Subject: Tracked robot chassis for our hire fleet

Hello,

We hire out robotics kit to universities, courses and competitions. We need a radio-controlled metal tracked chassis on which customers mount their own sensors and controllers. We expect to take 600 a year. Hirers are not gentle: units get driven over path edges and left balanced across kerbs.

It must carry 5 kg on its deck and reach 0.43 m/s unloaded on a 12 V supply. With the full load it should turn on the spot on a hall floor, climb a 20° ramp without resting, and keep 35 mm clear under the body. Stones 20 mm high under one track should not lift the deck by as much. It will work on gravel, dust and damp grass, with splashes but no immersion.

Each unit must fit a transit case of 550 x 370 x 160 mm inside and weigh no more than 11 kg ready to run, without payload.

Please use our standard battery: 11.1 V, 5 Ah, 145 x 50 x 25 mm, with an XT60 plug. It should last 0.9 hours with the motors at their full rating, and be changed without tools. Our accessories take M3 screws; the sensor turntable has four on an 18 mm circle. Control is by ordinary hobby radio, with one servo pulse for each track. The chassis must stop if the signal is lost, and needs a stop switch on board.

Our own workshop does the repairs with hand tools. One damaged running piece must be replaceable without scrapping its neighbours.

This is a middle-priced product, so cost matters, but a unit that comes back broken costs us more.

We assume that you have the usual machine shop, sheet-metal work and assembly benches, with outside suppliers for mouldings, castings, extrusions, springs, electronics, printing, plating and paint.

Regards,
Fleet manager

## Design

## What the hirers will do to it

The pieces add up to about 10 kg. With 5 kg on deck that is 15 kg, or 147 N. Four cases size it:

- **Balanced on a kerb:** two wheels carry everything, 147 / 2 = 74 N each. I use 75 N.
- **Turning on the spot:** the tracks scrub sideways. With 300 mm on the ground, tracks 266 mm apart and friction of 0.7, each track pulls 0.7 × 147 × 300 / (4 × 266) = 29 N, plus rolling drag.
- **20° ramp:** 147 × sin 20° / 2 = 25 N a track, plus rolling drag.
- **Deck load:** 50 N at mid-span.

## Layout

The driven sprockets are at the rear and the idlers at the front. Six road wheels a side stand 60 mm apart, and two return rollers divide the top run into spans of 131, 154 and 141 mm.

| Choice | Taken | Alternative | Why it loses |
|---|---|---|---|
| Suspension | One sprung arm for each wheel | Fixed axles | A 20 mm stone lifts the body 20 mm |
| | | Rocking pairs of wheels | They halve the lift, but have no give when both wheels land together |
| Track | Cast links on pins | Moulded rubber belt | One tear scraps the whole belt |
| Wheels | Ball bearings that run on the track | Turned wheels with bearings inside | Twelve more turned pieces, where the bearing's hard steel ring already is a wheel |
| Sprocket support | On the gearbox shaft | Own bearing and a coupling | The motors leave 22 mm between their ends; two 20 mm couplings don't fit |

## A hull from one sheet

Deck and both walls are one 2 mm stainless blank, folded twice, with no joints to work loose. The deck spans 183 mm between folds. Taking a solid strip 100 mm wide, 50 N bends it 0.5 mm; 1 mm sheet would give 4 mm. The deck has 3.2 mm holes for M3 screws, four of them on the turntable's 18 mm circle, and openings for cables.

The floor is a separate 1 mm sheet on eight M4 screws, so the electronics are built on the bench and come out as one unit.

## Twelve arms

Each arm is a 4 mm stainless bell crank. Its long leg puts the wheel 37 mm from the pivot. Its short leg carries an M4 screw, which holds the spring and runs in a curved slot in the wall. The slot stops the arm after 55°, or 27 mm of wheel travel.

The kerb case pushes an arm to the end of its travel, where the long leg lies nearly level. There 75 N bends it with 75 × 36 mm = 2.7 N m, or 28 MPa in a 12 x 4 section. The wheel's centre is 22 mm outside the arm's middle, so the load also twists the leg with 1.7 N m, or about 33 MPa of shear. At full travel the spring bears about 35 N of the wheel's 75. The rest puts about 80 N on the stop screw, which is class 12.9 because it also takes blows.

The wheel stands 38 mm outside the wall, so the kerb case also bends the wall round the pivot, with 75 × 38 mm = 2.9 N m. Taking a strip 30 mm wide, 2 mm of sheet alone would bear about 140 MPa, and a blow half as heavy again would pass the 205 MPa or so where it yields. So a 2 mm rail lies inside each wall, clamped by the six pivot screws. If both bent alike, that would halve the stress to about 70 MPa. But the rail's top edge is free and leans away from the wall under this load, so the wall bears something between 70 and 140 MPa. That leaves out the curved slot above each pivot, which is 21 mm wide and raises the stress beside it.

The springs are 1.4 mm wire, 10 mm outside, with sixteen coils, and give 3.85 N/mm. Together the wheels bear 74 N before the arms move and 413 N at full travel, so the hull, loaded near its middle, should settle no more than about 3 mm.

## Tracks and what they run on

Each track has 81 zinc links at 13.3 mm pitch, 52 mm wide. A horn on each link runs in the 6 mm gap between a wheel's two bearings and keeps the track on. At 97,200 links a year a die pays, and it gives horn, tooth windows and tread in one shot.

There is no sprung tensioner. The idler post clamps in a slot with 9 mm of adjustment, which covers the slack between whole links.

## Drive

The sprocket has 12 teeth on a 51.4 mm pitch circle. At 160 rpm the track runs 12 × 13.3 × 160 / 60 = 426 mm/s.

| Each sprocket | N m |
|---|---|
| Level, loaded (estimate) | 0.2 |
| 20° ramp: 25.1 N × 25.7 mm, plus 0.2 | 0.85 |
| Turning on a hard floor: 29 N × 25.7 mm, plus 0.2 | 0.95 |
| Gearmotor, rated | 0.87 |
| Current limit | 1.5 |

The gearmotor is a 12 V brushed type with a 37.5:1 spur gearbox. At the current limit the track pulls 1.5 / 0.0257 = 58 N, 33 mm beyond the gearbox boss. That bends the 6 mm shaft to 90 MPa. With 35 MPa of shear from the torque that equals about 109 MPa, and even mild steel yields only above 200, so the shaft won't stay bent. Its fatigue isn't shown, and the gearbox bush will wear.

## Materials and processes

| Pieces | Material | Process, and what it asks |
|---|---|---|
| Hull, floor | Stainless 304, 2 and 1 mm | Laser, fold, powder coat; no press tool at 600 a year; clamped seats masked |
| Wall rails | Stainless 304, 2 mm | Laser, deburr |
| Swing arms | Stainless 304, 4 mm | Laser; hub seat drilled and reamed |
| Sprocket plates | Stainless 304, 2 mm | Laser, tumble to round the teeth |
| Board hood, switch bracket | Aluminium 5052 | Laser, fold, tumble so that no edge cuts a lead |
| Arm hubs | Brass C360 | Turn, ream, nickel plate |
| Pivot sleeves, wheel spacers, caps | Stainless 303 | Turn |
| Idler and roller posts and spacers | Aluminium 6061-T6 | Turn |
| Sprocket hubs | Aluminium 6061-T6 | Hexagon bar, cross-drill, turn |
| Springs | Spring steel | Coil, nickel plate, bake |
| Track links | Zinc | Die cast with no slides, drill, paint |
| Track pins | Stainless 304 | Cold head from wire |
| Driver board | FR4 | Four layers, varnished |

Bearings, gearmotors, screws, connectors, switch and receiver are bought in standard sizes.

## Power and wiring

The battery lies on a foam pad under two straps. Its positive lead passes a 10 A fuse, then the rocker switch at the tail, which cuts the whole board. Both motors at their limit draw 2 × 4.4 = 8.8 A. Battery leads are 16 AWG and motor leads 18 AWG, tied down and plugged at both motors. The board sits under a metal hood, clear of what falls through the deck. It stops both tracks when the pulses stop or the battery falls below 10 V.

## Assembly and repair

1. Set a rail inside each wall. Fit the spring screws, then the arms with their wheels, whose pivot screws clamp the rails, then the springs.
2. Bolt on idlers and rollers.
3. Build the floor on the bench, lift it in from below and screw it on through the walls.
4. Slide the battery in from the front and strap it.
5. Fit motors, then sprockets.
6. Pin the links into strips, close them round the wheels and set the idlers.

A bad link comes out with its two pins. With the track opened, a wheel comes off with its axle screw. The battery straps open by hand under the floor.

## Check against the brief

- **Payload 5 kg:** met by calculation. Even where the 27 mm port weakens the strip, the deck bears 47 MPa of the 205 where it yields.
- **Balanced on a kerb:** not shown. The wall's stress beside the curved slots must be worked out; if it nears 205 MPa, the rails must be thicker.
- **0.43 m/s on 12 V:** missed. 160 rpm gives 0.43, but that is the motor's unloaded speed, and the track's own drag takes some of it. The motor stalls at 0.87 × 5.5 A / 2.6 A = 1.8 N m, so 0.2 N m of drag leaves 0.43 × (1 − 0.2 / 1.8) = 0.38. A faster gearbox would cost torque that turning needs, so would 0.38 m/s do?
- **Turn on the spot, loaded:** to be tested. It needs 0.95 N m, 9% over the motors' rated 0.87 but under their limit of 1.5, and the brakes will add weight. Grass needs about 1.3 N m. The motors can give either only for a short time; if they overheat in a normal turn, the chassis needs stronger ones.
- **20° ramp:** to be tested. It needs 0.85 of the rated 0.87 N m, which leaves about 0.5 kg for the brakes, but mass and drag are estimates. Should the climb take more than 0.87, the gearmotors must change here too.
- **35 mm clear:** met, 44.7 mm under the wall lobes less about 3 with the load near the middle; to be tested with it at one end. The arms hang lower, above the tracks' inner edges, and their axle ends reach 7 mm inside those edges.
- **20 mm stones:** to be tested. The wheel can rise 27 mm, but the track then needs 2 × (√(60² + 20²) − 60) = 6.5 mm of slack, so the idler must be set well back.
- **Transit case:** met, 484 x 325 x 134 mm over the screw heads, and about 5 mm longer with the idlers fully forward.
- **11 kg:** to be tested. The pieces add up to about 10 kg, which leaves 1 kg for the brakes; weigh the first unit.
- **0.9 hours:** to be tested. 5 Ah / (2 × 2.6 A) = 0.96, but the board stops at 10 V, before the battery is quite empty. Board and brakes together may draw no more than 5 / 0.9 − 5.2 = 0.36 A.
- **Battery change, M3 deck, turntable:** met, with an XT60 pair and straps that open by hand, and the deck holes given above.
- **Hobby radio:** met as drawn: the receiver passes the board one servo pulse for each track.
- **Stop switch:** met on the level; missed on a ramp, where the chassis needs the brakes below. **Stop on lost signal:** to be tested on the level; missed on a ramp, where the shorted motors only slow the chassis, so it needs the brakes there too.
- **Gravel, dust and splashes:** to be tested. Stones may jam the sprockets, which would then need guards. Only shields protect the bearings, and their plain steel rings can rust; if they do, sealed stainless bearings must replace them.
- **Hand-tool repair:** met for links, wheels, rollers and sprockets. A worn arm hub has to be pressed out of its arm, or changed with it. A screw-driven puller goes with the spares.
- **Cost:** not costed. It must be worked out from suppliers' prices before release.

Hirers drive over path edges, and my sums for the walls and their rails don't cover that drop. Until a loaded unit survives it in a test, a loaded unit must not be dropped or rammed. If the walls bend, the rails must be thicker.

One weak spot has to go. The only brake is the shorted motor, so it shouldn't be parked on a ramp. Switched off there it rolls away, so each drive needs a brake that holds without power: a sprung catch between the sprocket's teeth, as two brakes don't fit in the 22 mm between the motors. It must also drop in when the pulses stop, and a test at full speed downhill must show that it holds and that the gearbox survives. Still to be worked out are the catch's mount, a magnet that holds it off within the 0.36 A for board and brakes, and the board's output for it.

Two others stay open. The gearbox bush's life under the track's pull must be settled with its maker and in a running test; if it is short, the sprocket needs its own bearing and coupling, and shorter motors to make room for them. The short sprocket teeth still need a test for jumping under load, and must be longer if they jump.

The model that follows doesn't have the brakes yet. We won't release the chassis until they are in and tested, and the walls have passed their drop.

design.py (build123d, millimetres) builds the pieces and their assembly, and ends with product, the parts list, where each made piece names the folder of its shop programs. Its other words: bodies: what moves as one, the first standing still; joins: how the copies of a body hold; joints: a tree, each at 0 in the pose drawn; stops: copies that meet at the end of a range; loops: pins that close a linkage; couples: gears, screws, belts and cables; rolls: how it runs on the floor; springs: their two ends; cables: drawn only; order: each copy with the way it comes from, and how far; show: about six seconds of the product at work; along: threaded on before the wire is fixed; carries: the load of its use; yearly: how many are made in a year; spec: the ratings, loads, sizes and flows of such a product; drives: what moves each axis; tools: tool points with their payload; tolerances: datums, sizes and fits that matter, by piece. Part 1 of 2:

FILE: design.py
"""Metal tracked robot chassis: a folded stainless hull on twelve sprung road wheels and two die-cast tracks.

The idlers are at the front (-x), the driven sprockets at the rear. Sizes named _Y are measured outward from the centre plane.
"""

import math
from collections import namedtuple

from build123d import *


LEFT, RIGHT = SIDES = (-1, 1)
UP = (Align.CENTER, Align.CENTER, Align.MIN)
DOWN = (Align.CENTER, Align.CENTER, Align.MAX)
CLEAR = {3: 3.4, 4: 4.5, 5: 5.5, 6: 6.6, 8: 8.5}  # clearance holes
CLOSE = {3: 3.2, 4: 4.2, 5: 5.2, 6: 6.2}  # holes that centre their screw
CAP_SCREWS = {3: (5.5, 2.5), 4: (7, 3), 5: (8.5, 4), 6: (10, 5), 8: (13, 6)}  # ISO 4762: head, key
NUTS = {3: (5.5, 2.4, 4), 4: (7, 3.2, 5), 5: (8, 4.7, 6.2), 6: (10, 5.2, 7), 8: (13, 6.8, 9.2)}  # across flats, ISO 4032 height, ISO 10511 height
WASHERS, WASHER_T = {6: (6.4, 12), 8: (8.4, 16)}, 1.6  # ISO 7089: bore, outside
EDGE = 0.3  # lead-in on turned pieces


def polar(centre, radius, degrees):
    return centre[0] + radius * math.cos(math.radians(degrees)), centre[1] + radius * math.sin(math.radians(degrees))


# Track link: x runs from its front pin to its rear pin, y across, z toward the ground side
PITCH = 13.3  # from pin to pin in a track that is pulled straight
LINKS = 81  # in each track
TRACK_Y = 133
TRACK_W = 52
PAD_H = 3.2  # pin line to tread
TREAD_IN = 2.2  # pin line to the solid face that the wheels run on
EYE_D = 4.2
EYE_ROOM = 2.4  # pin to the body of the next link
EYE_GAP = 0.3
KNUCKLE_Y, INNER_EYE_Y, FRONT_EYE_Y = 10.5, 14.3, 21.7  # where each ends
WEB_H, RIB_H, RIB_W, TIP_IN = 0.2, 1.4, 1.2, 1.2
WINDOW_L, WINDOW_W, WINDOW_Y = 5.1, 4.6, 17  # for the sprocket's teeth
WINDOW_FLARE = 15  # opens inward from the pin line: it leads the teeth in, and they push level with the pins
HORN_L, HORN_W, HORN_H = 6.4, 4.6, 5
DIMPLE_D, DIMPLE_X, DIMPLE_DEPTH = 2.4, 7.4, 5
DRAFT = 3  # for the die
PIN_D, PIN_L, PIN_HOLE = 1.8, 51.5, 1.95
KNURL_D, KNURL_L = 2.04, 3  # grips the outer eye
PIN_PLAY = (PIN_HOLE - PIN_D) / 2
LINK_BEND = (60, 50)  # a link swings freely so far inward and outward
LINK_L = PITCH - PIN_PLAY  # from eye to eye: the pull draws each front eye against its pin

# Bearings: bore, outside, width, inner ring, inside of the outer ring
WHEEL_BEARING = (8, 28, 9, 15.5, 24)  # 638-2Z
ROLLER_BEARING = (10, 26, 8, 15.1, 22.4)  # 6000-2Z
IDLER_BEARING = (20, 47, 14, 28.6, 41)  # 6204-2Z
BALL_R, BALL_LIFT = 1.5, 0.9  # the balls under the shields
IDLER_CRIMPS, ROLLER_CRIMPS = 16, 10  # nicks round each shield
HORN_WAY = 6  # between the two bearings of a wheel or idler

# Suspension
STATIONS, WHEEL_PITCH, FIRST_PIVOT = 6, 60, -145
ARM_L, ARM_ANGLE = 37, 24  # pivot to wheel, behind plumb
LEVER_L, LEVER_ANGLE = 18.5, 73  # pivot to spring screw, above level
SWING = 55  # from end to end of the wall's curved slot, 27 of wheel travel
ARM_T, ARM_W, ARM_BOW, LEVER_W, ARM_EYE, AXLE_EYE = 4, 12, 1.8, 8, 15, 16
WHEEL_Z = PAD_H + TREAD_IN + WHEEL_BEARING[1] / 2
AXLE = polar((0, 0), ARM_L, ARM_ANGLE - 90)
LEVER = polar((0, 0), LEVER_L, LEVER_ANGLE)
PIVOT_Z = WHEEL_Z - AXLE[1]
PIVOTS = [FIRST_PIVOT + WHEEL_PITCH * k for k in range(STATIONS)]
ANCHOR = (39, 35)  # the wall's spring screw, from the pivot
REAR_SPRING_ANGLE = 52  # the last spring rises more steeply, to a screw behind the track
SLOT_W = 5.6
WHEEL_SPACER_D = 12  # bears on the inner rings only
# Wound just open, so with no initial tension: 3.85 N/mm, from 8 to 72 N. The twelve wheels bear 74 N at rest and 413 N at full travel,
# where the hooks see 1350 MPa of the 1580 that cold-drawn spring steel wire is allowed
SPRING_WIRE, SPRING_D, SPRING_COILS, SPRING_STRETCH, SPRING_Y = 1.4, 10, 16, 2, 102.5
SPRING_SCREW = 4  # M4, in the lever and in the wall
SPRING_SEAT = (SPRING_SCREW + SPRING_WIRE) / 2  # from a screw's axis to the wire of its loop
SPRING_L = math.dist(LEVER, ANCHOR) + 2 * SPRING_SEAT
ANCHORS = {x: ANCHOR for x in PIVOTS} | {PIVOTS[-1]: polar(LEVER, math.dist(LEVER, ANCHOR), REAR_SPRING_ANGLE)}

# Hull
SHEET, BEND_R = 2, 2.5
HULL_BREAK, FLOOR_BREAK = 0.3, 0.2  # on the cut edges that a hand or a lead meets
WALL_Y, DECK_Z = 96, 134
INSIDE_Y = WALL_Y - SHEET
RAIL_IN_Y = INSIDE_Y - SHEET  # a rail of the same sheet doubles each wall round the arm pivots
RAIL_TOP = [(-191, 81), (190, 81), (215, 71.5), (257, 71.5)]  # passes under the spring screws' heads and the gearbox
FOLD = SHEET + BEND_R
FOLD_FRONT, FOLD_REAR = -186, 192
NOSE, TAIL = (-212, 42), (213, 82)
SILL_Z, LOBE_R = 57.5, 8.5
LOBE_BLENDS = (3, 8)  # ahead of a lobe and behind it
LOBE_Z = PIVOT_Z - LOBE_R
WALL_FRONT = [(-204, 107), (-204, 73), (-176, LOBE_Z)]
WALL_REAR = [(207, SILL_Z), (212, 48), (219, LOBE_Z), (236, LOBE_Z), (257, 84), (257, 111)]
WALL_WINDOWS, WALL_WINDOW_Z, WALL_WINDOW = (-120, 4, 140), 106, (70, 18)
DECK_HOLE_D = 3.2
DECK_PAIRS = [(-149, 53.5), (-133, 63.5), (-122, 47), (-85, 53.5)]
DECK_SINGLES = [(-63, -36.5), (-58, 30), (-49, -69), (-24, 52), (-23, 30), (-20, -43.5), (0, 0), (0, -34), (2.5, -64.5), (78, -18.5), (78, 10.5), (103, -4), (138, -63)]
SERVO_X, SERVO_CIRCLE = -128, 18
PORT_X, PORT_D = -78, 27
REAR_PORT, REAR_PORT_D = (134, 33.5), 14
HATCH, HATCH_SIZE, NOTCH, NOTCH_PITCH = (56, -5.5), (26, 51), (3.5, 5), 7.5

# Across the suspension
WHEEL_OUT_Y = TRACK_Y + HORN_WAY / 2 + WHEEL_BEARING[2]
WHEEL_IN_Y = 2 * TRACK_Y - WHEEL_OUT_Y
ARM_OUT_Y = WHEEL_IN_Y - NUTS[8][1] - WASHER_T
ARM_IN_Y = ARM_OUT_Y - ARM_T
COLLAR_D, COLLAR_T, HUB_FLANGE_T = 15, 2, 2.5
SPIGOT_D, SPIGOT_L, SPIGOT_PLAY = 8, 1.6, 0.2  # sets each pivot in the wall
JOURNAL_D, JOURNAL_PLAY, END_PLAY = 9, 0.1, 0.2  # pressing the hub into its arm takes up half of the journal's play
HUB_D, HUB_SEAT, HUB_PRESS, HUB_PROUD = 12.5, 11, 0.06, 0.3  # the pivot's washer keeps the arm on this seat
HUB_Y = WALL_Y + COLLAR_T + END_PLAY
HUB_L = ARM_OUT_Y + HUB_PROUD - HUB_Y
JOURNAL_L = HUB_L + 2 * END_PLAY
SLEEVE_END_Y = WALL_Y + COLLAR_T + JOURNAL_L

# Idlers and return rollers
IDLER = (-191, 98)
IDLER_SLIDE = 9  # in a slot behind its post: sets the track's slack over more than one link
IDLER_OUT_Y = TRACK_Y + HORN_WAY / 2 + IDLER_BEARING[2]
IDLER_IN_Y = 2 * TRACK_Y - IDLER_OUT_Y
IDLER_POST_D, IDLER_CAP_D, IDLER_CAP_T, IDLER_BOSS_D, IDLER_CAP_H = 25, 24, 1.5, 11, 6
ROLLERS, ROLLER_Z, ROLLER_GAP = (-60, 94), 113.5, 24
ROLLER_OUT_Y = TRACK_Y + ROLLER_GAP / 2 + ROLLER_BEARING[2]
ROLLER_IN_Y = 2 * TRACK_Y - ROLLER_OUT_Y
ROLLER_POST_D, ROLLER_CAP_D, ROLLER_CAP_H = 14, 13, 2
POST_PROUD, SPACER_PLAY = 0.3, 0.2  # the screw clamps the cap to its post, and the bearings keep this end play
IDLER_CAP_Y, ROLLER_CAP_Y = IDLER_OUT_Y + POST_PROUD, ROLLER_OUT_Y + POST_PROUD

# Drive
SPROCKET, TEETH = (235, 99), 12
PITCH_R = PITCH / 2 / math.sin(math.pi / TEETH)
ROOT_R, TIP_R, TOOTH_ROOT, TOOTH_TIP = 22.5, 26.2, 4.8, 3.4  # stub teeth: they pass the links' pin line by 1.4, on flanks of 11 degrees that don't lift them
TIP_ROUND, ROOT_ROUND = 0.8, 0.6
PLATE_T, SPACER_CIRCLE = 2, 28
PLATE_GAP = 2 * WINDOW_Y - PLATE_T  # each plate runs in the middle of its windows
PLATE_IN_Y, PLATE_OUT_Y = TRACK_Y - PLATE_GAP / 2, TRACK_Y + PLATE_GAP / 2  # the faces toward the spacers
DRIVE_HUB_Y, DRIVE_HEX, DRIVE_HEX_L, DRIVE_HUB_D, HEX_PLAY = 101, 16, 19, 14, 0.25
DRIVE_HUB_L = PLATE_OUT_Y - DRIVE_HUB_Y
HUB_SCREW = 5  # M5, through the outer plate
DRIVE_BORE, END_THREAD_L, SET_SCREWS, SET_SCREW_L = 6.02, 12, (4.5, 10.5), 5
END_PILOT = (4.2, 15)  # drilled before the tap: diameter, depth
# 37 mm gearbox face: six M3 threads on 31, a 12 boss 7 off centre, a 6 D shaft
GEARBOX_D, GEARBOX_L, GEARBOX_CIRCLE, SHAFT_OFF, BOSS_D, BOSS_H = 37, 22, 31, 7, 12, 6
SHAFT_D, SHAFT_FLAT, SHAFT_L, FLAT_L = 6, 5.5, 21, 12
DRIVE_BORE_L = INSIDE_Y + SHAFT_L - DRIVE_HUB_Y  # the shaft's end stops on the bore's flat floor, which puts the teeth in line with the track
CAN_D, CAN_L, TAG_X, TAG_L = 36, 57, 13, 4
GEARBOX_THREADS = [polar((0, -SHAFT_OFF), GEARBOX_CIRCLE / 2, 30 + 60 * k) for k in range(6)]
MOTOR_SCREWS = GEARBOX_THREADS[::2]
SPARE_HOLE = (218, 75.5)

# Floor
FLOOR_T, FLOOR_R, FLOOR_Z = 1, 1, 61
FLOOR_FRONT, FLOOR_REAR = -191, 242
FLOOR_PLAY = 0.3  # a side, for both coats and the folds; the round folds lead the floor in, and its tabs spring to the rails
FLOOR_Y = RAIL_IN_Y - FLOOR_PLAY
FLOOR_EDGE_Y = FLOOR_Y - 0.5  # between the tabs, and up the motor guard
GUARD_H, GUARD_ANGLE = 22, 60
TABS, TAB_W, TAB_RELIEF = (-168, -55, 125, 224), 20, 2
TAB_Z = LOBE_Z + 0.5
NUT_NOTCH = (16, 16)  # passes the pivot nuts
CLINCH_D, CLINCH_H, CLINCH_HOLE, CLINCH_SHANK = 7.9, 2, 5.4, 0.9  # M4 self-clinching nut of the hardened kind for stainless sheet

# Electrics
BATTERY_X, BATTERY, VOLTS = -72, (145, 50, 25), 11.1
CUSHION_T = 2
STRAPS, STRAP_W, STRAP_T, STRAP_SLOT, STRAP_LAP = (-120, -30), 16, 1, (18, 3), 40  # they overlap and open under the floor
BOARD_X, BOARD, BOARD_HOLES, BOARD_HOLE_D, BOARD_LIFT = 98, (96, 80, 1.6), (86, 70), 3.2, 10
BOARD_Z, BOARD_CORNER = FLOOR_Z + BOARD_LIFT, 3
BOARD_SCREWS = [(BOARD_X + i * BOARD_HOLES[0] / 2, j * BOARD_HOLES[1] / 2) for i in (-1, 1) for j in (-1, 1)]
BOARD_TOP = BOARD_Z + BOARD[2]
HOOD, HOOD_T, HOOD_R, HOOD_CORNER, HOOD_LIFT, HOOD_STUD = (120, 92, 46), 1, 1, 3, 40, 6  # keeps what comes through the deck and the walls off the board
HOOD_Z = BOARD_TOP + HOOD_LIFT + HOOD_T
Connector = namedtuple("Connector", "length width key base shroud grip poles pitch hole")  # base, shroud and grip are heights
XT60 = Connector(15.6, 8.2, 2.6, 8, 7.8, 8, 2, 7.2, 4.5)
XT30 = Connector(10.2, 5.2, 1.4, 4.2, 5.5, 6.5, 2, 5, 1.8)
XH4 = Connector(12.4, 5.8, 1, 1.5, 5.5, 2.5, 4, 2.5, 0.95)
SHROUD_T, PLUG_GRIP, POLE_L, POLE_PLAY = 0.6, 0.02, 3, 0.2
# On the board: middle, and the way from the first pole to the last
BATTERY_SOCKET, RECEIVER_SOCKET = ((-26, 28), 90), ((-16, -35), 0)
MOTOR_SOCKETS = [((42, side * 16), 90) for side in SIDES]
SOCKETS = [(BATTERY_SOCKET, XT60), *[(place, XT30) for place in MOTOR_SOCKETS], (RECEIVER_SOCKET, XH4)]
RECEIVER_AT, RECEIVER, RECEIVER_WELL = (180, -62), (36, 22, 11), (9, 16, 4)
SWITCH_Z, SWITCH_RIM, SWITCH_CUT, SWITCH_DEPTH, SWITCH_TILT = 113, (31, 25, 2.2), (28.5, 22), 17, 8  # 28.5 x 22 rocker switch; it faces aft in the open tail, and rocks sideways
SWITCH_EASE = 0.2  # on the cut-out's length, in a panel over 1.5 thick
BRACKET, BRACKET_T, BRACKET_R, BRACKET_CORNER = (26, 42, 69), 2, 2, 3  # foot, width, height: it stands on the floor and carries the switch under the deck's tail
BRACKET_HOLES = [(-16, side * 11) for side in SIDES]  # from the foot of its rear face
BRACKET_SCREWS = [(TAIL[0] + x, y) for x, y in BRACKET_HOLES]
SWITCH_TABS, SWITCH_TAB_L, TERMINAL = (0, 10), 9, (3.4, 9, 19)
COUPLER_X, LEAD_Y = -122, -42  # the battery is unplugged here, and drawn out through the open front
FUSE_AT, FUSE_HOLDER, FUSE_CAP, FUSE_LEADS = (-132, -66), (20, 20, 10), (16, 24, 10), 8  # in the plus lead, its cap toward the open front
POWER_LEAD, MOTOR_LEAD, LEAD_ROOM = 3, 2.4, 0.1  # 16 and 18 AWG
TIE_W, TIE_T, TIE_HEAD, TIE_SLOT = 2.5, 1, (5, 4.7, 3.6), (3.5, 2)
LEAD_TIES = (-58, 0)
LEAD_PAIR = POWER_LEAD + LEAD_ROOM  # from one lead's middle to the other's
MOTOR_COUPLER_Y = 28  # each motor's socket is tied on top of its can, behind the deck, and is plugged from above
CAN_Z = SPROCKET[1] - SHAFT_OFF


# The line of the track's pins: arcs (x, z, radius; negative where it sags) joined by tangents, from the idler back along the top
SAG_R, CREST_R, CORNER_R, NOSE_AHEAD = 250, 60, 18, 4.5
SAGS = [(-140, 125.2), (15, 126.6), (185, 124.8)]
FIRST_PIN = 1  # behind the top of the idler
SLACK_GAIN = 0.33  # the line grows by this share of its slack
BUMP_REACH, BUMP_R = 42, 20  # over a bump: from its crest to where the track lies flat again, and the radius of its bends
RIDE = 0.2  # between a wheel and a link that is off the ground


def pin_line(slack, bump_x, bump_h):
    """Straights and arcs as (length, start, heading, curvature); slack lets the rear corner lie further back on the ground."""
    crest_z = ROLLER_Z + ROLLER_BEARING[1] / 2 + TREAD_IN + 0.4 - CREST_R
    sag = [(x, z + SAG_R, -SAG_R) for x, z in SAGS]
    behind, ahead = ((bump_x + way * BUMP_REACH, PAD_H + BUMP_R, BUMP_R) for way in (1, -1))
    bump = [behind, (bump_x, PAD_H + bump_h - BUMP_R, -BUMP_R), ahead] if bump_h else []
    arcs = [
        (*IDLER, math.hypot(IDLER_BEARING[1] / 2 + TREAD_IN + 0.05, PITCH / 2)),
        sag[0], (ROLLERS[0], crest_z, CREST_R), sag[1], (ROLLERS[1], crest_z, CREST_R), sag[2],
        (*SPROCKET, PITCH_R),
        (PIVOTS[-1] + AXLE[0] + slack, PAD_H + CORNER_R, CORNER_R),
        *bump,
        (PIVOTS[0] + AXLE[0] - NOSE_AHEAD, PAD_H + CORNER_R, CORNER_R),
    ]
    pairs = list(zip(arcs, arcs[1:] + arcs[:1]))
    headings = [math.atan2(b[1] - a[1], b[0] - a[0]) + math.asin((b[2] - a[2]) / math.dist(a[:2], b[:2])) for a, b in pairs]
    line = []
    for (a, b), heading, onward in zip(pairs, headings, headings[1:] + headings[:1]):
        start, end = (polar(c, c[2], math.degrees(heading) + 90) for c in (a, b))
        turn = math.copysign(1, b[2]) * (heading - onward) % math.tau
        line += [(math.dist(start, end), start, heading, 0), (turn * abs(b[2]), end, heading, -1 / b[2])]
    return line


def along(line, run):
    run %= sum(piece[0] for piece in line)
    for length, start, heading, bend in line:
        if run <= length:
            chord = 2 * math.sin(bend * run / 2) / bend if bend else run
            return polar(start, chord, math.degrees(heading + bend * run / 2))
        run -= length
    return line[0][1]


def track_pins(travel=0, bump_x=0, bump_h=0):
    """The pins, one pitch apart, with just the slack that closes the loop, once the track has run so far forward."""
    slack = 0
    for _ in range(8):
        line, run = pin_line(slack, bump_x, bump_h), FIRST_PIN - travel
        pins = [along(line, run)]
        for _ in range(LINKS):
            for _ in range(4):
                run += PITCH - math.dist(along(line, run), pins[-1])
            pins.append(along(line, run))
        slack += (run - FIRST_PIN + travel - sum(piece[0] for piece in line)) / SLACK_GAIN
    return pins[:LINKS]


def direction(start, end):
    return math.degrees(math.atan2(end[1] - start[1], end[0] - start[0]))


def half_turn(degrees):
    """The same angle, between -180 and 180."""
    return (degrees + 180) % 360 - 180


def link_angles(pins):
    return [direction(a, b) for a, b in zip(pins, pins[1:] + pins[:1])]


PINS = track_pins()
LINK_ANGLES = link_angles(PINS)
SPROCKET_TURN = direction(SPROCKET, max(PINS))  # the spacers lie under pins, clear of the horns
SPACERS = [polar(SPROCKET, SPACER_CIRCLE / 2, SPROCKET_TURN + 120 * k) for k in range(3)]


def from_pivot(x, offset):
    return x + offset[0], PIVOT_Z + offset[1]


# Sheet pieces
def rim(sheet, thickness):
    """The cut edges round a sheet, flat or folded, on both of its sides."""
    sides = [face for face in sheet.faces() if face.area / face.outer_wire().length > thickness / 2]
    edges = [edge for face in sides for edge in face.outer_wire().edges()]
    return [edge for edge in edges if edges.count(edge) == 1]


def deck_sketch():
    half = WALL_Y - FOLD
    with BuildSketch() as deck:
        edge = [NOSE, (FOLD_FRONT, half), (FOLD_REAR, half), TAIL]
        Polygon(*[(x, -y) for x, y in edge], *edge[::-1], align=None)
        fillet([v for v in deck.vertices() if abs(v.Y) < half - 1], 2)
        with Locations(*[(x, side * y) for x, y in DECK_PAIRS for side in SIDES], *DECK_SINGLES):
            Circle(DECK_HOLE_D / 2, mode=Mode.SUBTRACT)
        with Locations((SERVO_X, 0)), PolarLocations(SERVO_CIRCLE / 2, 4):
            Circle(DECK_HOLE_D / 2, mode=Mode.SUBTRACT)
        with Locations((PORT_X, 0)):
            Circle(PORT_D / 2, mode=Mode.SUBTRACT)
        with Locations(*[(REAR_PORT[0], side * REAR_PORT[1]) for side in SIDES]):
            Circle(REAR_PORT_D / 2, mode=Mode.SUBTRACT)
        with Locations(HATCH):
            Rectangle(*HATCH_SIZE, mode=Mode.SUBTRACT)
            with GridLocations(NOTCH_PITCH, 0, 3, 1):
                SlotOverall(HATCH_SIZE[1] + 2 * NOTCH[1], NOTCH[0], rotation=90, mode=Mode.SUBTRACT)
    return deck.sketch


def wall_sketch():
    """A side wall in x and z, up to its fold."""
    top = DECK_Z - FOLD
    lobe = PIVOTS[0]
    overrun = math.degrees((SLOT_W - SPRING_SCREW) / 2 / LEVER_L)  # the lever's screw meets the slot's ends
    with BuildSketch() as wall:
        Polygon((FOLD_FRONT, top), *WALL_FRONT, (lobe, LOBE_Z), (lobe, SILL_Z), *WALL_REAR, (FOLD_REAR, top), align=None)
        fillet([v for v in wall.vertices() if v.Y < top - 1 and abs(v.X - lobe) > 1], 3)
        with Locations((PIVOTS[0], PIVOT_Z), (PIVOTS[3], PIVOT_Z)):
            Circle(LOBE_R)
        with Locations(*[(PIVOTS[k] + WHEEL_PITCH / 2, PIVOT_Z) for k in (1, 4)]):
            SlotCenterToCenter(WHEEL_PITCH, 2 * LOBE_R)
        for way, radius in zip((-1, 1), LOBE_BLENDS):
            fillet([v for v in wall.vertices() if abs(v.Y - SILL_Z) < 0.01 and any(0 < way * (v.X - x) < LOBE_R for x in PIVOTS)], radius)
        with Locations(*[(x, PIVOT_Z) for x in PIVOTS]):
            Circle((SPIGOT_D + SPIGOT_PLAY) / 2, mode=Mode.SUBTRACT)
            SlotArc(Edge.make_circle(LEVER_L, start_angle=LEVER_ANGLE + overrun, end_angle=LEVER_ANGLE + SWING - overrun), SLOT_W, mode=Mode.SUBTRACT)
        with Locations(*[from_pivot(x, anchor) for x, anchor in ANCHORS.items()]):
            Circle(CLEAR[SPRING_SCREW] / 2, mode=Mode.SUBTRACT)
        with Locations(IDLER):
            SlotCenterToCenter(IDLER_SLIDE, CLEAR[6], mode=Mode.SUBTRACT)
        with Locations(*[(x, ROLLER_Z) for x in ROLLERS]):
            Circle(CLOSE[5] / 2, mode=Mode.SUBTRACT)
        with Locations(*[(x, PIVOT_Z) for x in TABS]):
            Circle(CLEAR[4] / 2, mode=Mode.SUBTRACT)
        with Locations(SPROCKET):
            Circle((BOSS_D + 0.4) / 2, mode=Mode.SUBTRACT)
            with Locations(*MOTOR_SCREWS):
                Circle(CLEAR[3] / 2, mode=Mode.SUBTRACT)
        with Locations(SPARE_HOLE):
            Circle(CLEAR[3] / 2, mode=Mode.SUBTRACT)
        with Locations(*[(x, WALL_WINDOW_Z) for x in WALL_WINDOWS]):
            SlotOverall(*WALL_WINDOW, mode=Mode.SUBTRACT)
    return wall.sketch


def make_hull():
    with BuildPart() as deck:
        extrude(Plane.XY.offset(DECK_Z) * deck_sketch(), amount=SHEET, dir=(0, 0, -1))
        chamfer([edge for edge in deck.faces().filter_by(Plane.XY).edges() if abs(edge.center().Y) < WALL_Y - FOLD - 1], HULL_BREAK)
    with BuildPart() as wall:
        extrude(Plane.XZ.offset(INSIDE_Y) * wall_sketch(), amount=SHEET, dir=(0, -1, 0))
        windows = [edge for face in wall.faces() for wire in face.inner_wires() if wire.length > WALL_WINDOW[0] for edge in wire.edges()]
        chamfer(windows + [edge for edge in rim(wall, SHEET) if edge.center().Z < DECK_Z - FOLD - 1], HULL_BREAK)
    with BuildPart() as hull:
        with BuildSketch(Plane.YZ.offset(FOLD_FRONT)), Locations((FOLD - WALL_Y, DECK_Z - FOLD)):
            Circle(FOLD)
            Circle(BEND_R, mode=Mode.SUBTRACT)
            Rectangle(FOLD, FOLD, align=(Align.MAX, Align.MIN), mode=Mode.INTERSECT)
        extrude(amount=FOLD_REAR - FOLD_FRONT)
        chamfer(hull.edges().filter_by(GeomType.CIRCLE), HULL_BREAK)
        add(wall)
        mirror(about=Plane.XZ)
        add(deck)
    return hull.part


def rail_sketch():
    """A wall's rail in x and z: it follows the wall's lower edge, and its larger slots leave the stops to the wall."""
    with BuildSketch() as rail:
        Polygon((RAIL_TOP[0][0], 0), *RAIL_TOP, (RAIL_TOP[-1][0], 0), align=None)
        fillet(rail.vertices().group_by(Axis.Y)[-1], 3)
        add(wall_sketch(), mode=Mode.INTERSECT)
        with Locations(*[(x, PIVOT_Z) for x in PIVOTS]):
            Circle(COLLAR_D / 2)  # the wall's wider hole is for the sleeve's spigot
            Circle(CLEAR[6] / 2, mode=Mode.SUBTRACT)
            SlotArc(Edge.make_circle(LEVER_L, start_angle=LEVER_ANGLE, end_angle=LEVER_ANGLE + SWING), SLOT_W + 1, mode=Mode.SUBTRACT)
    return rail.sketch


def make_wall_rail():
    with BuildPart() as rail:
        extrude(rail_sketch(), amount=SHEET / 2, both=True)
    return rail.part


def floor_sketch():
    """The floor's flat middle, up to the folds of its tabs and its motor guard."""
    fold = FLOOR_T + FLOOR_R
    with BuildSketch() as floor:
        with Locations((FLOOR_FRONT, 0)):
            Rectangle(FLOOR_REAR - FLOOR_FRONT, 2 * FLOOR_EDGE_Y, align=(Align.MIN, Align.CENTER))
        fillet(floor.vertices().group_by(Axis.X)[0], 2)
        with Locations(*[(x, side * FLOOR_Y) for x in PIVOTS for side in SIDES]):
            RectangleRounded(NUT_NOTCH[0], 2 * NUT_NOTCH[1], 3, mode=Mode.SUBTRACT)
        with Locations(*[(x, side * FLOOR_Y) for x in TABS for side in SIDES]):
            Rectangle(TAB_W + 2 * TAB_RELIEF, 2 * fold, mode=Mode.SUBTRACT)
            with GridLocations(TAB_W + TAB_RELIEF, 0, 2, 1):
                SlotCenterToCenter(2 * (fold + FLOOR_T), TAB_RELIEF, rotation=90, mode=Mode.SUBTRACT)
        with Locations(*[(x, side * (BATTERY[1] + STRAP_T) / 2) for x in STRAPS for side in SIDES]):
            RectangleRounded(*STRAP_SLOT, 0.8, mode=Mode.SUBTRACT)
        with Locations(*[(x, LEAD_Y) for x in LEAD_TIES]), GridLocations(0, 2 * LEAD_PAIR + TIE_T, 1, 2):
            RectangleRounded(*TIE_SLOT, 0.8, mode=Mode.SUBTRACT)
        with Locations(FUSE_AT), GridLocations(0, FUSE_HOLDER[1] + TIE_T, 1, 2):
            RectangleRounded(*TIE_SLOT, 0.8, mode=Mode.SUBTRACT)
        with Locations(*BOARD_SCREWS):
            Circle(CLEAR[3] / 2, mode=Mode.SUBTRACT)
        with Locations(*BRACKET_SCREWS):
            Circle(CLEAR[4] / 2, mode=Mode.SUBTRACT)
    return floor.sketch


def tab_sketch():
    """A floor tab in x and z, below its fold."""
    top = FLOOR_Z - FLOOR_T - FLOOR_R
    with BuildSketch() as tab:
        with Locations((0, top)):
            Rectangle(TAB_W, top - TAB_Z, align=(Align.CENTER, Align.MAX))
        fillet(tab.vertices().group_by(Axis.Y)[0], 4)
        with Locations((0, PIVOT_Z)):
            Circle(CLINCH_HOLE / 2, mode=Mode.SUBTRACT)
    return tab.sketch


def make_floor():
    fold = FLOOR_T + FLOOR_R
    tab = tab_sketch()
    with BuildPart() as floor:
        for x in TABS:
            extrude(Plane.XZ.offset(FLOOR_Y) * Pos(x, 0) * tab, amount=FLOOR_T, dir=(0, 1, 0))
            with BuildSketch(Plane.YZ.offset(x)), Locations((fold - FLOOR_Y, FLOOR_Z - fold)):
                Circle(fold)
                Circle(FLOOR_R, mode=Mode.SUBTRACT)
                Rectangle(fold, fold, align=(Align.MAX, Align.MIN), mode=Mode.INTERSECT)
            extrude(amount=TAB_W / 2, both=True)
        mirror(about=Plane.XZ)
        extrude(Plane.XY.offset(FLOOR_Z) * floor_sketch(), amount=FLOOR_T, dir=(0, 0, -1))
        with BuildSketch(Plane.XZ):  # motor guard
            with BuildLine():
                bend = CenterArc((FLOOR_REAR, FLOOR_Z + FLOOR_R), FLOOR_R + FLOOR_T / 2, -90, GUARD_ANGLE)
                PolarLine(bend @ 1, GUARD_H, GUARD_ANGLE)
            trace(line_width=FLOOR_T)
        extrude(amount=FLOOR_EDGE_Y, both=True)
        chamfer(rim(floor, FLOOR_T), FLOOR_BREAK)
    return floor.part


def make_board_hood():
    length, width, height = HOOD
    with BuildPart() as hood:
        with BuildSketch(Plane.YZ):
            for inset, mode in ((0, Mode.ADD), (HOOD_T, Mode.SUBTRACT)):
                with Locations((0, -height)):
                    RectangleRounded(width - 2 * inset, 2 * (height - inset), HOOD_R + HOOD_T - inset, mode=mode)
            Rectangle(width, height, align=(Align.CENTER, Align.MAX), mode=Mode.INTERSECT)
        extrude(amount=length / 2, both=True)
        fillet(hood.edges().filter_by(Axis.Y).group_by(Axis.Z)[0], HOOD_CORNER)
        with GridLocations(*BOARD_HOLES, 2, 2):
            Hole(CLEAR[3] / 2)
    return hood.part


def foot_sketch():
    """The switch bracket's foot, up to its fold."""
    fold = BRACKET_T + BRACKET_R
    with BuildSketch() as foot:
        with Locations((-fold, 0)):
            Rectangle(BRACKET[0] - fold, BRACKET[1], align=(Align.MAX, Align.CENTER))
        fillet(foot.vertices().group_by(Axis.X)[0], BRACKET_CORNER)
        with Locations(*BRACKET_HOLES):
            Circle(CLINCH_HOLE / 2, mode=Mode.SUBTRACT)
    return foot.sketch


def panel_sketch():
    """The switch bracket's panel in y and z, above its fold."""
    fold = BRACKET_T + BRACKET_R
    with BuildSketch() as panel:
        with Locations((0, fold)):
            Rectangle(BRACKET[1], BRACKET[2] - fold, align=(Align.CENTER, Align.MIN))
        fillet(panel.vertices().group_by(Axis.Y)[-1], BRACKET_CORNER)
        with Locations((0, SWITCH_Z - FLOOR_Z)):
            Rectangle(SWITCH_CUT[0] + SWITCH_EASE, SWITCH_CUT[1], mode=Mode.SUBTRACT)
    return panel.sketch


def make_switch_bracket():
    fold = BRACKET_T + BRACKET_R
    with BuildPart() as bracket:
        extrude(foot_sketch(), amount=BRACKET_T, dir=(0, 0, 1))
        with BuildSketch(Plane.XZ), Locations((-fold, fold)):
            Circle(fold)
            Circle(BRACKET_R, mode=Mode.SUBTRACT)
            Rectangle(fold, fold, align=(Align.MIN, Align.MAX), mode=Mode.INTERSECT)
        extrude(amount=BRACKET[1] / 2, both=True)
        extrude(Plane.YZ * panel_sketch(), amount=BRACKET_T, dir=(-1, 0, 0))
    return bracket.part


def arm_sketch():
    with BuildSketch() as outline:
        with BuildLine() as leg:
            SagittaArc((0, 0), AXLE, -ARM_BOW)
        SlotArc(leg.edge(), ARM_W)
        SlotCenterPoint(polar((0, 0), LEVER_L / 2, LEVER_ANGLE), LEVER, LEVER_W)
        Circle(ARM_EYE / 2)
        with Locations(AXLE):
            Circle(AXLE_EYE / 2)
        fillet([v for v in outline.vertices() if 1 < math.hypot(v.X, v.Y) < ARM_EYE / 2 + 0.1 or math.dist((v.X, v.Y), AXLE) < AXLE_EYE / 2 + 0.1], 6)
        with Locations(AXLE):
            Circle(CLEAR[8] / 2, mode=Mode.SUBTRACT)
    return outline.sketch


def make_swing_arm():
    with BuildPart() as arm:
        extrude(arm_sketch(), amount=ARM_T / 2, both=True)
        Hole(HUB_SEAT / 2)
        chamfer(arm.edges(Select.LAST).filter_by(GeomType.CIRCLE), EDGE)
        with Locations(LEVER):
            Hole(CLOSE[SPRING_SCREW] / 2)
    return arm.part


def sprocket_sketch():
    with BuildSketch() as plate:
        Circle(ROOT_R)
        flank = (TOOTH_ROOT - TOOTH_TIP) / 2 / (TIP_R - ROOT_R)
        foot, tip = (ROOT_R - 1, TOOTH_ROOT / 2 + flank), (math.sqrt(TIP_R**2 - TOOTH_TIP**2 / 4), TOOTH_TIP / 2)
        with PolarLocations(0, TEETH, 180 / TEETH):
            Polygon((foot[0], -foot[1]), (tip[0], -tip[1]), tip, foot, align=None)
        fillet([v for v in plate.vertices() if math.hypot(v.X, v.Y) > TIP_R - 0.1], TIP_ROUND)
        fillet([v for v in plate.vertices() if math.hypot(v.X, v.Y) < ROOT_R + 0.1 and abs(v.Y) > 0.1], ROOT_ROUND)
        with PolarLocations(SPACER_CIRCLE / 2, 3):
            Circle(CLOSE[3] / 2, mode=Mode.SUBTRACT)
    return plate.sketch


def make_outer_sprocket_plate():
    with BuildPart() as plate:
        extrude(sprocket_sketch(), amount=PLATE_T / 2, both=True)
        Hole(CLOSE[HUB_SCREW] / 2)
    return plate.part


def make_inner_sprocket_plate():
    with BuildPart() as plate:
        extrude(sprocket_sketch(), amount=PLATE_T / 2, both=True)
        with BuildSketch():
            RegularPolygon((DRIVE_HEX + HEX_PLAY) / 2, 6, major_radius=False, rotation=30)
        extrude(amount=PLATE_T, both=True, mode=Mode.SUBTRACT)
    return plate.part


# Turned pieces: a bore, and steps of (diameter, length) from z = 0 up
ARM_HUB = (JOURNAL_D, [(COLLAR_D, HUB_FLANGE_T), (HUB_D, ARM_IN_Y - HUB_Y - HUB_FLANGE_T), (HUB_SEAT + HUB_PRESS, ARM_T + HUB_PROUD)])
PIVOT_SLEEVE = (CLOSE[6], [(SPIGOT_D, SPIGOT_L), (COLLAR_D, COLLAR_T), (JOURNAL_D - JOURNAL_PLAY, JOURNAL_L)])
WHEEL_SPACER = (WHEEL_BEARING[0] + SPACER_PLAY, [(WHEEL_SPACER_D, HORN_WAY)])
IDLER_POST = (CLEAR[6], [(IDLER_POST_D, IDLER_IN_Y - WALL_Y), (IDLER_BEARING[0], IDLER_CAP_Y - IDLER_IN_Y)])
IDLER_SPACER = (IDLER_BEARING[0] + SPACER_PLAY, [(IDLER_POST_D, HORN_WAY)])
IDLER_CAP = (CLOSE[6], [(IDLER_CAP_D, IDLER_CAP_T), (IDLER_BOSS_D, IDLER_CAP_H - IDLER_CAP_T)])
ROLLER_POST = (CLEAR[5], [(ROLLER_POST_D, ROLLER_IN_Y - WALL_Y), (ROLLER_BEARING[0], ROLLER_CAP_Y - ROLLER_IN_Y)])
ROLLER_SPACER = (ROLLER_BEARING[0] + SPACER_PLAY, [(ROLLER_POST_D, ROLLER_GAP)])
ROLLER_CAP = (CLOSE[5], [(ROLLER_CAP_D, ROLLER_CAP_H)])


def bush(bore, steps):
    with BuildPart() as piece:
        z = 0
        for d, length in steps:
            with Locations((0, 0, z)):
                Cylinder(d / 2, length, align=UP)
            z += length
        Hole(bore / 2)
        ends = piece.edges().filter_by(GeomType.CIRCLE).group_by(Axis.Z)
        chamfer(ends[0] + ends[-1], EDGE)
    return piece.part


def make_arm_hub():
    return bush(*ARM_HUB)


def make_pivot_sleeve():
    return bush(*PIVOT_SLEEVE)


def make_wheel_spacer():
    return bush(*WHEEL_SPACER)


def make_idler_post():
    return bush(*IDLER_POST)


def make_idler_spacer():
    return bush(*IDLER_SPACER)


def make_idler_cap():
    return bush(*IDLER_CAP)


def make_roller_post():
    return bush(*ROLLER_POST)


def make_roller_spacer():
    return bush(*ROLLER_SPACER)


def make_roller_cap():
    return bush(*ROLLER_CAP)


def make_sprocket_hub():
    with BuildPart() as hub:
        with BuildSketch():
            RegularPolygon(DRIVE_HEX / 2, 6, major_radius=False)
        extrude(amount=DRIVE_HEX_L)
        Cylinder(DRIVE_HUB_D / 2, DRIVE_HUB_L, align=UP)
        with BuildSketch(Plane.XZ), Locations((0, DRIVE_HUB_L)):
            d, depth = END_PILOT
            Polygon((0, 0), (d / 2, 0), (d / 2, -depth), (0, -depth - 0.3 * d), align=None)
        revolve(axis=Axis.Z, mode=Mode.SUBTRACT)
        Cylinder(DRIVE_BORE / 2, DRIVE_BORE_L, align=UP, mode=Mode.SUBTRACT)
        with Locations((0, 0, DRIVE_HUB_L)):
            Cylinder(HUB_SCREW / 2, END_THREAD_L, align=DOWN, mode=Mode.SUBTRACT)
        ends = hub.edges().filter_by(GeomType.CIRCLE).group_by(Axis.Z)
        chamfer([*ends[0], ends[-1].sort_by(SortBy.RADIUS)[-1]], EDGE)
        with Locations(*[Location((0, 0, z), (90, 0, 0)) for z in SET_SCREWS]):
            Cylinder(4 / 2, DRIVE_HEX, align=UP, mode=Mode.SUBTRACT)
    return hub.part


def make_spring():
    with BuildPart() as spring:
        Cylinder(SPRING_D / 2, SPRING_L, align=UP)
        Hole(SPRING_D / 2 - SPRING_WIRE)
    return spring.part


# Track
def link_groove():
    """What the inner die half takes out of a link: the pin's groove in the middle knuckle."""
    r, depth = PIN_HOLE / 2 + 0.05, TREAD_IN + 1
    flare = r + depth * math.tan(math.radians(DRAFT))
    with BuildPart() as groove:
        with BuildSketch(Plane.XZ):
            Circle(r)
            Polygon((-r, 0), (-r - 0.06, -1), (-EYE_D, -1), (-EYE_D, -depth), (flare, -depth), (r, 0), align=None)
        extrude(amount=KNUCKLE_Y, both=True)
    return groove.part


def link_dimple():
    """The pin in the outer die half that cores the horn's root."""
    with BuildPart() as dimple, Locations((DIMPLE_X, 0, PAD_H)):
        Cone(DIMPLE_D / 2 - 0.4, DIMPLE_D / 2, DIMPLE_DEPTH, align=DOWN)
    return dimple.part


def link_casting():
    front, rear, edge, r = EYE_ROOM, LINK_L - EYE_ROOM, TRACK_W / 2, EYE_D / 2
    inner_eye, front_eye, outer_eye = KNUCKLE_Y + EYE_GAP, INNER_EYE_Y + EYE_GAP, FRONT_EYE_Y + EYE_GAP
    fore, aft = -r - 1, LINK_L + r + 1
    outline = [
        (rear, inner_eye), (aft, inner_eye), (aft, INNER_EYE_Y), (rear, INNER_EYE_Y), (rear, outer_eye), (aft, outer_eye), (aft, edge), (LINK_L - 1.8, edge),
        (front, FRONT_EYE_Y), (fore, FRONT_EYE_Y), (fore, front_eye), (front, front_eye), (front, KNUCKLE_Y), (fore, KNUCKLE_Y),
    ]
    pad = [(rear - 0.1, 8.6), (8.6, 9), (0.6, 20.8), (-0.9, 19.8), (front + 0.1, front_eye + 0.2)]
    recesses = [
        [(rear - RIB_W, 10), (rear - RIB_W, FRONT_EYE_Y - 1.4), (front, FRONT_EYE_Y - 1.4), (front, 17.4), (7.4, 10)],
        [(rear - 0.6, FRONT_EYE_Y - 0.2), (rear - 0.6, edge - 1.9), (4.8, FRONT_EYE_Y - 0.2)],
    ]

    def both_sides(half):
        return [*half, *[(x, -y) for x, y in half[::-1]]]

    with BuildPart() as plan:
        with BuildSketch() as parting:
            Polygon(*both_sides(outline), align=None)
        for height in (PAD_H, -TREAD_IN):
            extrude(parting.sketch, amount=height, taper=DRAFT, dir=(0, 0, 1))
    with BuildPart() as link:
        with BuildSketch(Plane.XZ):  # the body, which the wheels run on
            Polygon((0, 0), (0, 0.3 - r), (front, -TREAD_IN), (rear, -TREAD_IN), (LINK_L, 0.3 - r), (LINK_L, 0), align=None)
        extrude(amount=edge, both=True)
        with BuildSketch(Plane.YZ):
            Polygon((0, 0), (FRONT_EYE_Y, 0), (FRONT_EYE_Y - 0.6, -TREAD_IN), (0, -TREAD_IN), align=None)
            mirror(about=Plane.YZ)
        extrude(amount=LINK_L, mode=Mode.INTERSECT)
        with BuildSketch(Plane.XZ):  # the eyes, and the web between them
            with Locations((0, 0), (LINK_L, 0)):
                Circle(r)
            Polygon((0, RIB_H), (0, -TIP_IN), (LINK_L, -TIP_IN), (LINK_L, RIB_H), align=None)
        extrude(amount=edge, both=True)
        add(plan.part, mode=Mode.INTERSECT)
        with BuildSketch(Plane.XY.offset(RIB_H + 1)):
            for recess in recesses:
                Polygon(*recess, align=None)
            mirror(about=Plane.XZ)
        extrude(amount=WEB_H - RIB_H - 1, taper=DRAFT, mode=Mode.SUBTRACT)
        with BuildSketch(Plane.XY.offset(WEB_H)):  # the pad and its swept ribs
            Polygon(*both_sides(pad), align=None)
        extrude(amount=PAD_H - WEB_H, taper=DRAFT, dir=(0, 0, 1))
        with BuildSketch(Plane.YZ):
            Polygon((11, PAD_H), (edge, r + 0.1), (edge, PAD_H + 1), (11, PAD_H + 1), align=None)
            mirror(about=Plane.YZ)
        extrude(amount=LINK_L, both=True, mode=Mode.SUBTRACT)
        with BuildSketch(Plane.XY.offset(-TREAD_IN)), Locations((LINK_L / 2, 0)):
            RectangleRounded(HORN_L, HORN_W, 1.5)
        extrude(amount=-HORN_H, taper=12)
        with BuildSketch() as windows, Locations((LINK_L / 2, 0)), GridLocations(0, 2 * WINDOW_Y, 1, 2):
            RectangleRounded(WINDOW_L, WINDOW_W, 0.5)
        for height, flare in ((PAD_H + 1, DRAFT / 2), (-TREAD_IN - 1, WINDOW_FLARE)):
            extrude(windows.sketch, amount=height, taper=-flare, mode=Mode.SUBTRACT)
        add([link_dimple(), link_groove()], mode=Mode.SUBTRACT)
    return link.part


def make_track_link():
    with BuildPart() as link:
        add(link_casting())
        with BuildSketch(Plane.XZ), Locations((0, 0), (LINK_L, 0)):
            Circle(PIN_HOLE / 2)
        extrude(amount=TRACK_W, both=True, mode=Mode.SUBTRACT)
    return link.part


PIN_PROFILE = [(0, 0), (PIN_D / 2 - EDGE, 0), (PIN_D / 2, EDGE), (PIN_D / 2, PIN_L - KNURL_L - EDGE), (KNURL_D / 2, PIN_L - KNURL_L), (KNURL_D / 2, PIN_L), (0, PIN_L)]


def make_track_pin():
    with BuildPart() as pin:
        with BuildSketch(Plane.XZ):
            Polygon(*PIN_PROFILE, align=None)
        revolve(axis=Axis.Z)
    return pin.part


# Bought pieces
def cap_screw(d, length):
    head, key = CAP_SCREWS[d]
    with BuildPart() as screw:
        Cylinder(head / 2, d, align=UP)
        Cylinder(d / 2, length, align=DOWN)
        ends = screw.edges().filter_by(GeomType.CIRCLE).group_by(Axis.Z)
        chamfer(ends[0] + ends[-1], 0.08 * d)
        with BuildSketch(Plane.XY.offset(d)):
            RegularPolygon(key / 2, 6, major_radius=False)
        extrude(amount=-0.55 * d, mode=Mode.SUBTRACT)
    return screw.part


def nut(d, lock=False):
    flats, plain, tall = NUTS[d]
    with BuildPart() as piece:
        Cylinder(0.59 * flats, plain, align=UP)
        chamfer(piece.edges().filter_by(GeomType.CIRCLE), 0.09 * flats * 0.7, 0.09 * flats * 0.7)
        with BuildSketch():
            RegularPolygon(flats / 2, 6, major_radius=False)
        extrude(amount=tall, mode=Mode.INTERSECT)
        if lock:
            with Locations((0, 0, plain)):
                Cone(0.47 * flats, 0.4 * flats, tall - plain, align=UP)
        Hole(d / 2)
    return piece.part


def plain_washer(d):
    bore, outside = WASHERS[d]
    with BuildPart() as piece:
        Cylinder(outside / 2, WASHER_T, align=UP)
        Hole(bore / 2)
    return piece.part


def make_set_screw():
    with BuildPart() as screw:
        Cylinder(4 / 2, SET_SCREW_L, align=DOWN)
        chamfer(screw.edges().group_by(Axis.Z)[0], 0.45)
        with BuildSketch():
            RegularPolygon(1, 6, major_radius=False)
        extrude(amount=-2, mode=Mode.SUBTRACT)
    return screw.part


def make_clinch_nut():
    with BuildPart() as piece:
        Cylinder(CLINCH_D / 2, CLINCH_H, align=UP)
        Cylinder(CLINCH_HOLE / 2, CLINCH_SHANK, align=DOWN)
        Hole(4 / 2)
    return piece.part


def standoff(length, stud=0):
    flats, depth = NUTS[3][0], min(8, length / 2)
    with BuildPart() as piece:
        Cylinder(0.59 * flats, length, align=UP)
        chamfer(piece.edges().filter_by(GeomType.CIRCLE), 0.08 * flats)
        with BuildSketch():
            RegularPolygon(flats / 2, 6, major_radius=False, rotation=30)
        extrude(amount=length, mode=Mode.INTERSECT)
        with Locations((0, 0, length)):
            Cylinder(3 / 2, depth, align=DOWN, mode=Mode.SUBTRACT)
        if stud:
            Cylinder(3 / 2, stud, align=DOWN)
        else:
            Cylinder(3 / 2, depth, align=UP, mode=Mode.SUBTRACT)
    return piece.part


def inner_ring(bore, outside, width, inner, race):
    with BuildPart() as ring:
        Cylinder(inner / 2, width, align=UP)
        Hole(bore / 2)
        chamfer(ring.edges().filter_by(GeomType.CIRCLE), EDGE)
        with Locations((0, 0, width / 2)):  # raceway
            Torus(inner / 2 + BALL_LIFT, BALL_R + 0.05, mode=Mode.SUBTRACT)
    return ring.part


def outer_ring(bore, outside, width, inner, race, crimps=0):
    with BuildPart() as ring:
        Cylinder(outside / 2, width, align=UP)
        chamfer(ring.edges().filter_by(GeomType.CIRCLE), 0.5)
        with BuildSketch(Plane.XY, Plane.XY.offset(width)):
            Circle(race / 2)
        extrude(amount=0.4, both=True, mode=Mode.SUBTRACT)
        with BuildSketch(Plane.XY, Plane.XY.offset(width)):
            Circle(race / 2)
            Circle(race / 2 - 0.03 * outside, mode=Mode.SUBTRACT)
        extrude(amount=0.9, both=True, mode=Mode.SUBTRACT)
        if crimps:
            with Locations((0, 0, 0), (0, 0, width)), PolarLocations(race / 2 - 0.04 * outside, crimps):
                Box(0.04 * outside, 0.5, 1.6, mode=Mode.SUBTRACT)
        Hole(inner / 2 + 0.05)
        with Locations((0, 0, width / 2)):
            Torus(inner / 2 + BALL_LIFT, BALL_R)
    return ring.part


def make_gearmotor():
    with BuildPart() as motor:
        with Locations((0, -SHAFT_OFF, 0)):
            Cylinder(GEARBOX_D / 2, GEARBOX_L, align=DOWN)
            Cylinder(CAN_D / 2, GEARBOX_L + CAN_L, align=DOWN)
        fillet(motor.edges().filter_by(GeomType.CIRCLE).group_by(Axis.Z)[0], 1.5)
        with Locations((0, -SHAFT_OFF, -GEARBOX_L - CAN_L)):
            Cylinder(6.5, TAG_L, align=DOWN)  # rear bearing
            with GridLocations(2 * TAG_X, 0, 2, 1):
                Box(0.5, 3.5, TAG_L, align=DOWN)
        with Locations(*GEARBOX_THREADS):
            Cylinder(3 / 2, 6, align=DOWN, mode=Mode.SUBTRACT)
        Cylinder(BOSS_D / 2, BOSS_H, align=UP)
        Cylinder(SHAFT_D / 2 + 0.03, 2 * BOSS_H, mode=Mode.SUBTRACT)
    return motor.part


def make_gearmotor_shaft():
    with BuildPart() as shaft:
        with Locations((0, 0, SHAFT_L)):
            Cylinder(SHAFT_D / 2, SHAFT_L + BOSS_H - 0.1, align=DOWN)
        chamfer(shaft.edges().group_by(Axis.Z)[-1], 0.5)
        with Locations((SHAFT_D / 2 - SHAFT_FLAT, 0, SHAFT_L)):
            Box(SHAFT_D, SHAFT_D, FLAT_L, align=(Align.MAX, Align.CENTER, Align.MAX), mode=Mode.SUBTRACT)
    return shaft.part


def make_driver_board():
    with BuildPart() as board:
        with BuildSketch():
            RectangleRounded(*BOARD[:2], BOARD_CORNER)
            with GridLocations(*BOARD_HOLES, 2, 2):
                Circle(BOARD_HOLE_D / 2, mode=Mode.SUBTRACT)
            for (at, degrees), size in SOCKETS:
                with Locations(Location(at, degrees)), GridLocations(size.pitch, 0, size.poles, 1):
                    Circle(size.hole / 2, mode=Mode.SUBTRACT)
        extrude(amount=BOARD[2])
    return board.part


def make_battery():
    with BuildPart() as battery:
        Box(*BATTERY, align=UP)
        fillet(battery.edges().filter_by(Axis.X).group_by(Axis.Z)[-1], 3)
    return battery.part


def make_battery_cushion():
    with BuildPart() as cushion:
        Box(*BATTERY[:2], CUSHION_T, align=UP)
    return cushion.part


def make_battery_strap():
    with BuildPart() as strap:
        with BuildSketch(Plane.YZ) as loop:
            with Locations((0, -FLOOR_T)):
                Rectangle(BATTERY[1], FLOOR_T + CUSHION_T + BATTERY[2], align=(Align.CENTER, Align.MIN))
            fillet(loop.vertices().group_by(Axis.Y)[-1], 3)
            inside = loop.sketch_local.face()
            offset(amount=STRAP_T)
            add(inside, mode=Mode.SUBTRACT)
            with Locations((0, -FLOOR_T)):
                Rectangle(STRAP_LAP, 2 * STRAP_T, align=(Align.CENTER, Align.MAX))
        extrude(amount=STRAP_W / 2, both=True)
    return strap.part


def cable_tie(bundle):
    """Drawn tight round the bundle's outline, with its head on top and its tail cut off."""
    with BuildPart() as tie:
        with BuildSketch(Plane.XZ):
            add(bundle)
            offset(amount=TIE_T)
            add(bundle, mode=Mode.SUBTRACT)
        extrude(amount=TIE_W / 2, both=True)
        with Locations((0, 0, bundle.bounding_box().max.Y + TIE_T / 2)):
            Box(*TIE_HEAD, align=UP)
    return tie.part


def floor_tie(width, height):
    """Through two slots of the floor, round what lies between them."""
    with BuildSketch() as bundle:
        with Locations((0, -FLOOR_T)):
            Rectangle(width, FLOOR_T + height, align=(Align.CENTER, Align.MIN))
        fillet(bundle.vertices().group_by(Axis.Y)[-1], POWER_LEAD / 2)
    return cable_tie(bundle.sketch)


def make_motor_tie():
    can, corner = CAN_D / 2, (XT30.length / 2, CAN_D / 2 + XT30.width)
    tangent = polar((0, 0), can, math.degrees(math.atan2(corner[1], corner[0]) - math.acos(can / math.hypot(*corner))))
    with BuildSketch() as bundle:
        Polygon((0, 0), tangent, corner, (0, corner[1]), align=None)
        mirror(about=Plane.YZ)
        Circle(can)
    return cable_tie(bundle.sketch)

def make_fuse_holder():
    """The blade fuse stands in it, under the push-on cap."""
    with BuildPart() as holder:
        for (length, width, height), way in ((FUSE_HOLDER, 1), (FUSE_CAP, -1)):
            with BuildSketch(Plane.YZ.offset(-FUSE_HOLDER[0] / 2)):
                RectangleRounded(width, height, POWER_LEAD / 2, align=(Align.CENTER, Align.MIN))
            extrude(amount=way * length)
    return holder.part


def make_receiver():
    with BuildPart() as receiver:
        Box(*RECEIVER, align=UP)
        fillet(receiver.edges().filter_by(Axis.Z), 2)
        with Locations((RECEIVER_WELL[0] - RECEIVER[0] / 2, 0, RECEIVER[2])):  # well of the servo pins
            Box(*RECEIVER_WELL, align=DOWN, mode=Mode.SUBTRACT)
    return receiver.part


def keyed_outline(size, wall=0):
    with BuildSketch() as outline:
        Rectangle(size.length - 2 * wall, size.width - 2 * wall)
        chamfer(outline.vertices().group_by(Axis.X)[0], size.key - wall / 2)
    return outline.sketch


def socket(size):
    with BuildPart() as piece:
        extrude(keyed_outline(size), amount=size.base + size.shroud)
        extrude(Pos(0, 0, size.base) * keyed_outline(size, SHROUD_T), amount=size.shroud, mode=Mode.SUBTRACT)
        with GridLocations(size.pitch, 0, size.poles, 1):
            Cylinder((size.hole - POLE_PLAY) / 2, POLE_L, align=DOWN)
    return piece.part


def plug(size):
    with BuildPart() as piece:
        extrude(Pos(0, 0, size.base) * keyed_outline(size, SHROUD_T - PLUG_GRIP), amount=size.shroud)
        extrude(Pos(0, 0, size.base + size.shroud) * keyed_outline(size), amount=size.grip)
    return piece.part


def make_switch_terminal():
    with BuildPart() as terminal:
        Box(*TERMINAL, align=UP)
        fillet(terminal.edges().filter_by(Axis.Z), 1)
        Box(0.8 - 2 * PLUG_GRIP, 6.3, SWITCH_TAB_L - 1, align=UP, mode=Mode.SUBTRACT)
    return terminal.part


def make_switch_housing():
    length, width = SWITCH_CUT
    with BuildPart() as housing:
        Box(*SWITCH_RIM, align=UP)
        fillet(housing.edges().filter_by(Axis.Z), 1)
        chamfer(housing.faces().sort_by(Axis.Z)[-1].edges(), 0.5)
        Box(length - 0.3, width - 0.3, SWITCH_DEPTH, align=DOWN)
        with BuildSketch(Plane.XZ):  # snap wedges
            end = length / 2 - 0.2
            Polygon((end, -0.8), (end + 0.75, -3.4), (end, -0.65 * SWITCH_DEPTH), align=None)
            mirror(about=Plane.YZ)
        extrude(amount=0.22 * width, both=True)
        with Locations((0, 0, -5.6)):  # well for the rocker
            Box(length - 2.3, width - 1.7, SWITCH_DEPTH, align=UP, mode=Mode.SUBTRACT)
        with Locations(Location((0, 0, SWITCH_RIM[2] / 2), (90, 0, 0))):
            Cylinder(0.65, width - 0.8, mode=Mode.SUBTRACT)
        with Locations(*[(x, 0, -SWITCH_DEPTH) for x in SWITCH_TABS]):  # 6.3 push-on tabs
            Box(0.8, 6.3, SWITCH_TAB_L, align=DOWN)
        with Locations(*[Location((x, 0, -SWITCH_DEPTH - 0.6 * SWITCH_TAB_L), (0, 90, 0)) for x in SWITCH_TABS]):
            Cylinder(0.9, 2, mode=Mode.SUBTRACT)
    return housing.part


def make_switch_rocker():
    r, top, slope = SWITCH_CUT[0] / 2 - 1.3, SWITCH_RIM[2] / 2 + 0.3, math.tan(math.radians(SWITCH_TILT))
    with BuildPart() as level:
        with BuildSketch(Plane.XZ):
            Circle(r)
            Polygon((0, top), (-r, top + r * slope), (-r, -2), (r, -2), (r, top + r * slope), align=None, mode=Mode.INTERSECT)
        extrude(amount=SWITCH_CUT[1] / 2 - 1, both=True)
        Cylinder(0.6, SWITCH_CUT[1] - 0.9, rotation=(90, 0, 0))
        with BuildSketch(Plane(Location((0.55 * r, 0, top + 0.55 * r * slope), (0, -SWITCH_TILT, 0)))):  # on
            Rectangle(0.4 * r, 0.6)
        with BuildSketch(Plane(Location((-0.55 * r, 0, top + 0.55 * r * slope), (0, SWITCH_TILT, 0)))):  # off
            Circle(0.2 * r)
            Circle(0.2 * r - 0.5, mode=Mode.SUBTRACT)
        extrude(amount=-0.2, mode=Mode.SUBTRACT)
    with BuildPart() as rocker, Locations(Location((0, 0, SWITCH_RIM[2] / 2), (0, -SWITCH_TILT, 0))):
        add(level.part)
    return rocker.part


# Places
def outward(side, y, at):
    """On an axis across the chassis through at = (x, z), pointing away from the centre plane."""
    return Plane((at[0], side * y, at[1]), x_dir=(-side, 0, 0), z_dir=(0, side, 0)).location


def inward(side, y, at):
    return outward(-side, -y, at)


def upright(side, y, at, degrees=0):
    """A flat piece, the same way round on both sides."""
    return outward(LEFT, -side * y, at) * Rot(0, 0, degrees)


def on_shaft(side, y):
    """Turned with the sprocket."""
    return outward(side, y, SPROCKET) * Rot(0, 0, SPROCKET_TURN if side == LEFT else 180 - SPROCKET_TURN)


def on_board(at, degrees):
    return Pos(BOARD_X + at[0], at[1], BOARD_TOP) * Rot(0, 0, degrees)


def spring_place(side, x):
    a, b = (Vector(u, side * SPRING_Y, w) for u, w in (from_pivot(x, LEVER), from_pivot(x, ANCHORS[x])))
    return Plane(a, x_dir=(b - a).cross(Vector(0, side, 0)), z_dir=b - a).location * Pos(0, 0, -SPRING_SEAT)


UNITS = [(side, x) for side in SIDES for x in PIVOTS]
AT_PIVOT = [(side, (x, PIVOT_Z)) for side, x in UNITS]
AT_AXLE, AT_LEVER = ([(side, from_pivot(x, offset)) for side, x in UNITS] for offset in (AXLE, LEVER))
AT_ANCHOR = [(side, from_pivot(x, ANCHORS[x])) for side, x in UNITS]
AT_ROLLER = [(side, (x, ROLLER_Z)) for side in SIDES for x in ROLLERS]
AT_TAB = [(side, (x, PIVOT_Z)) for side in SIDES for x in TABS]
AT_SPACER = [(side, at) for side in SIDES for at in SPACERS]
AT_MOTOR = [(side, (SPROCKET[0] + x, SPROCKET[1] + z)) for side in SIDES for x, z in MOTOR_SCREWS]
WHEEL_SEATS = (WHEEL_IN_Y, WHEEL_OUT_Y - WHEEL_BEARING[2])
IDLER_SEATS = (IDLER_IN_Y, IDLER_OUT_Y - IDLER_BEARING[2])
ROLLER_SEATS = (ROLLER_IN_Y, ROLLER_OUT_Y - ROLLER_BEARING[2])
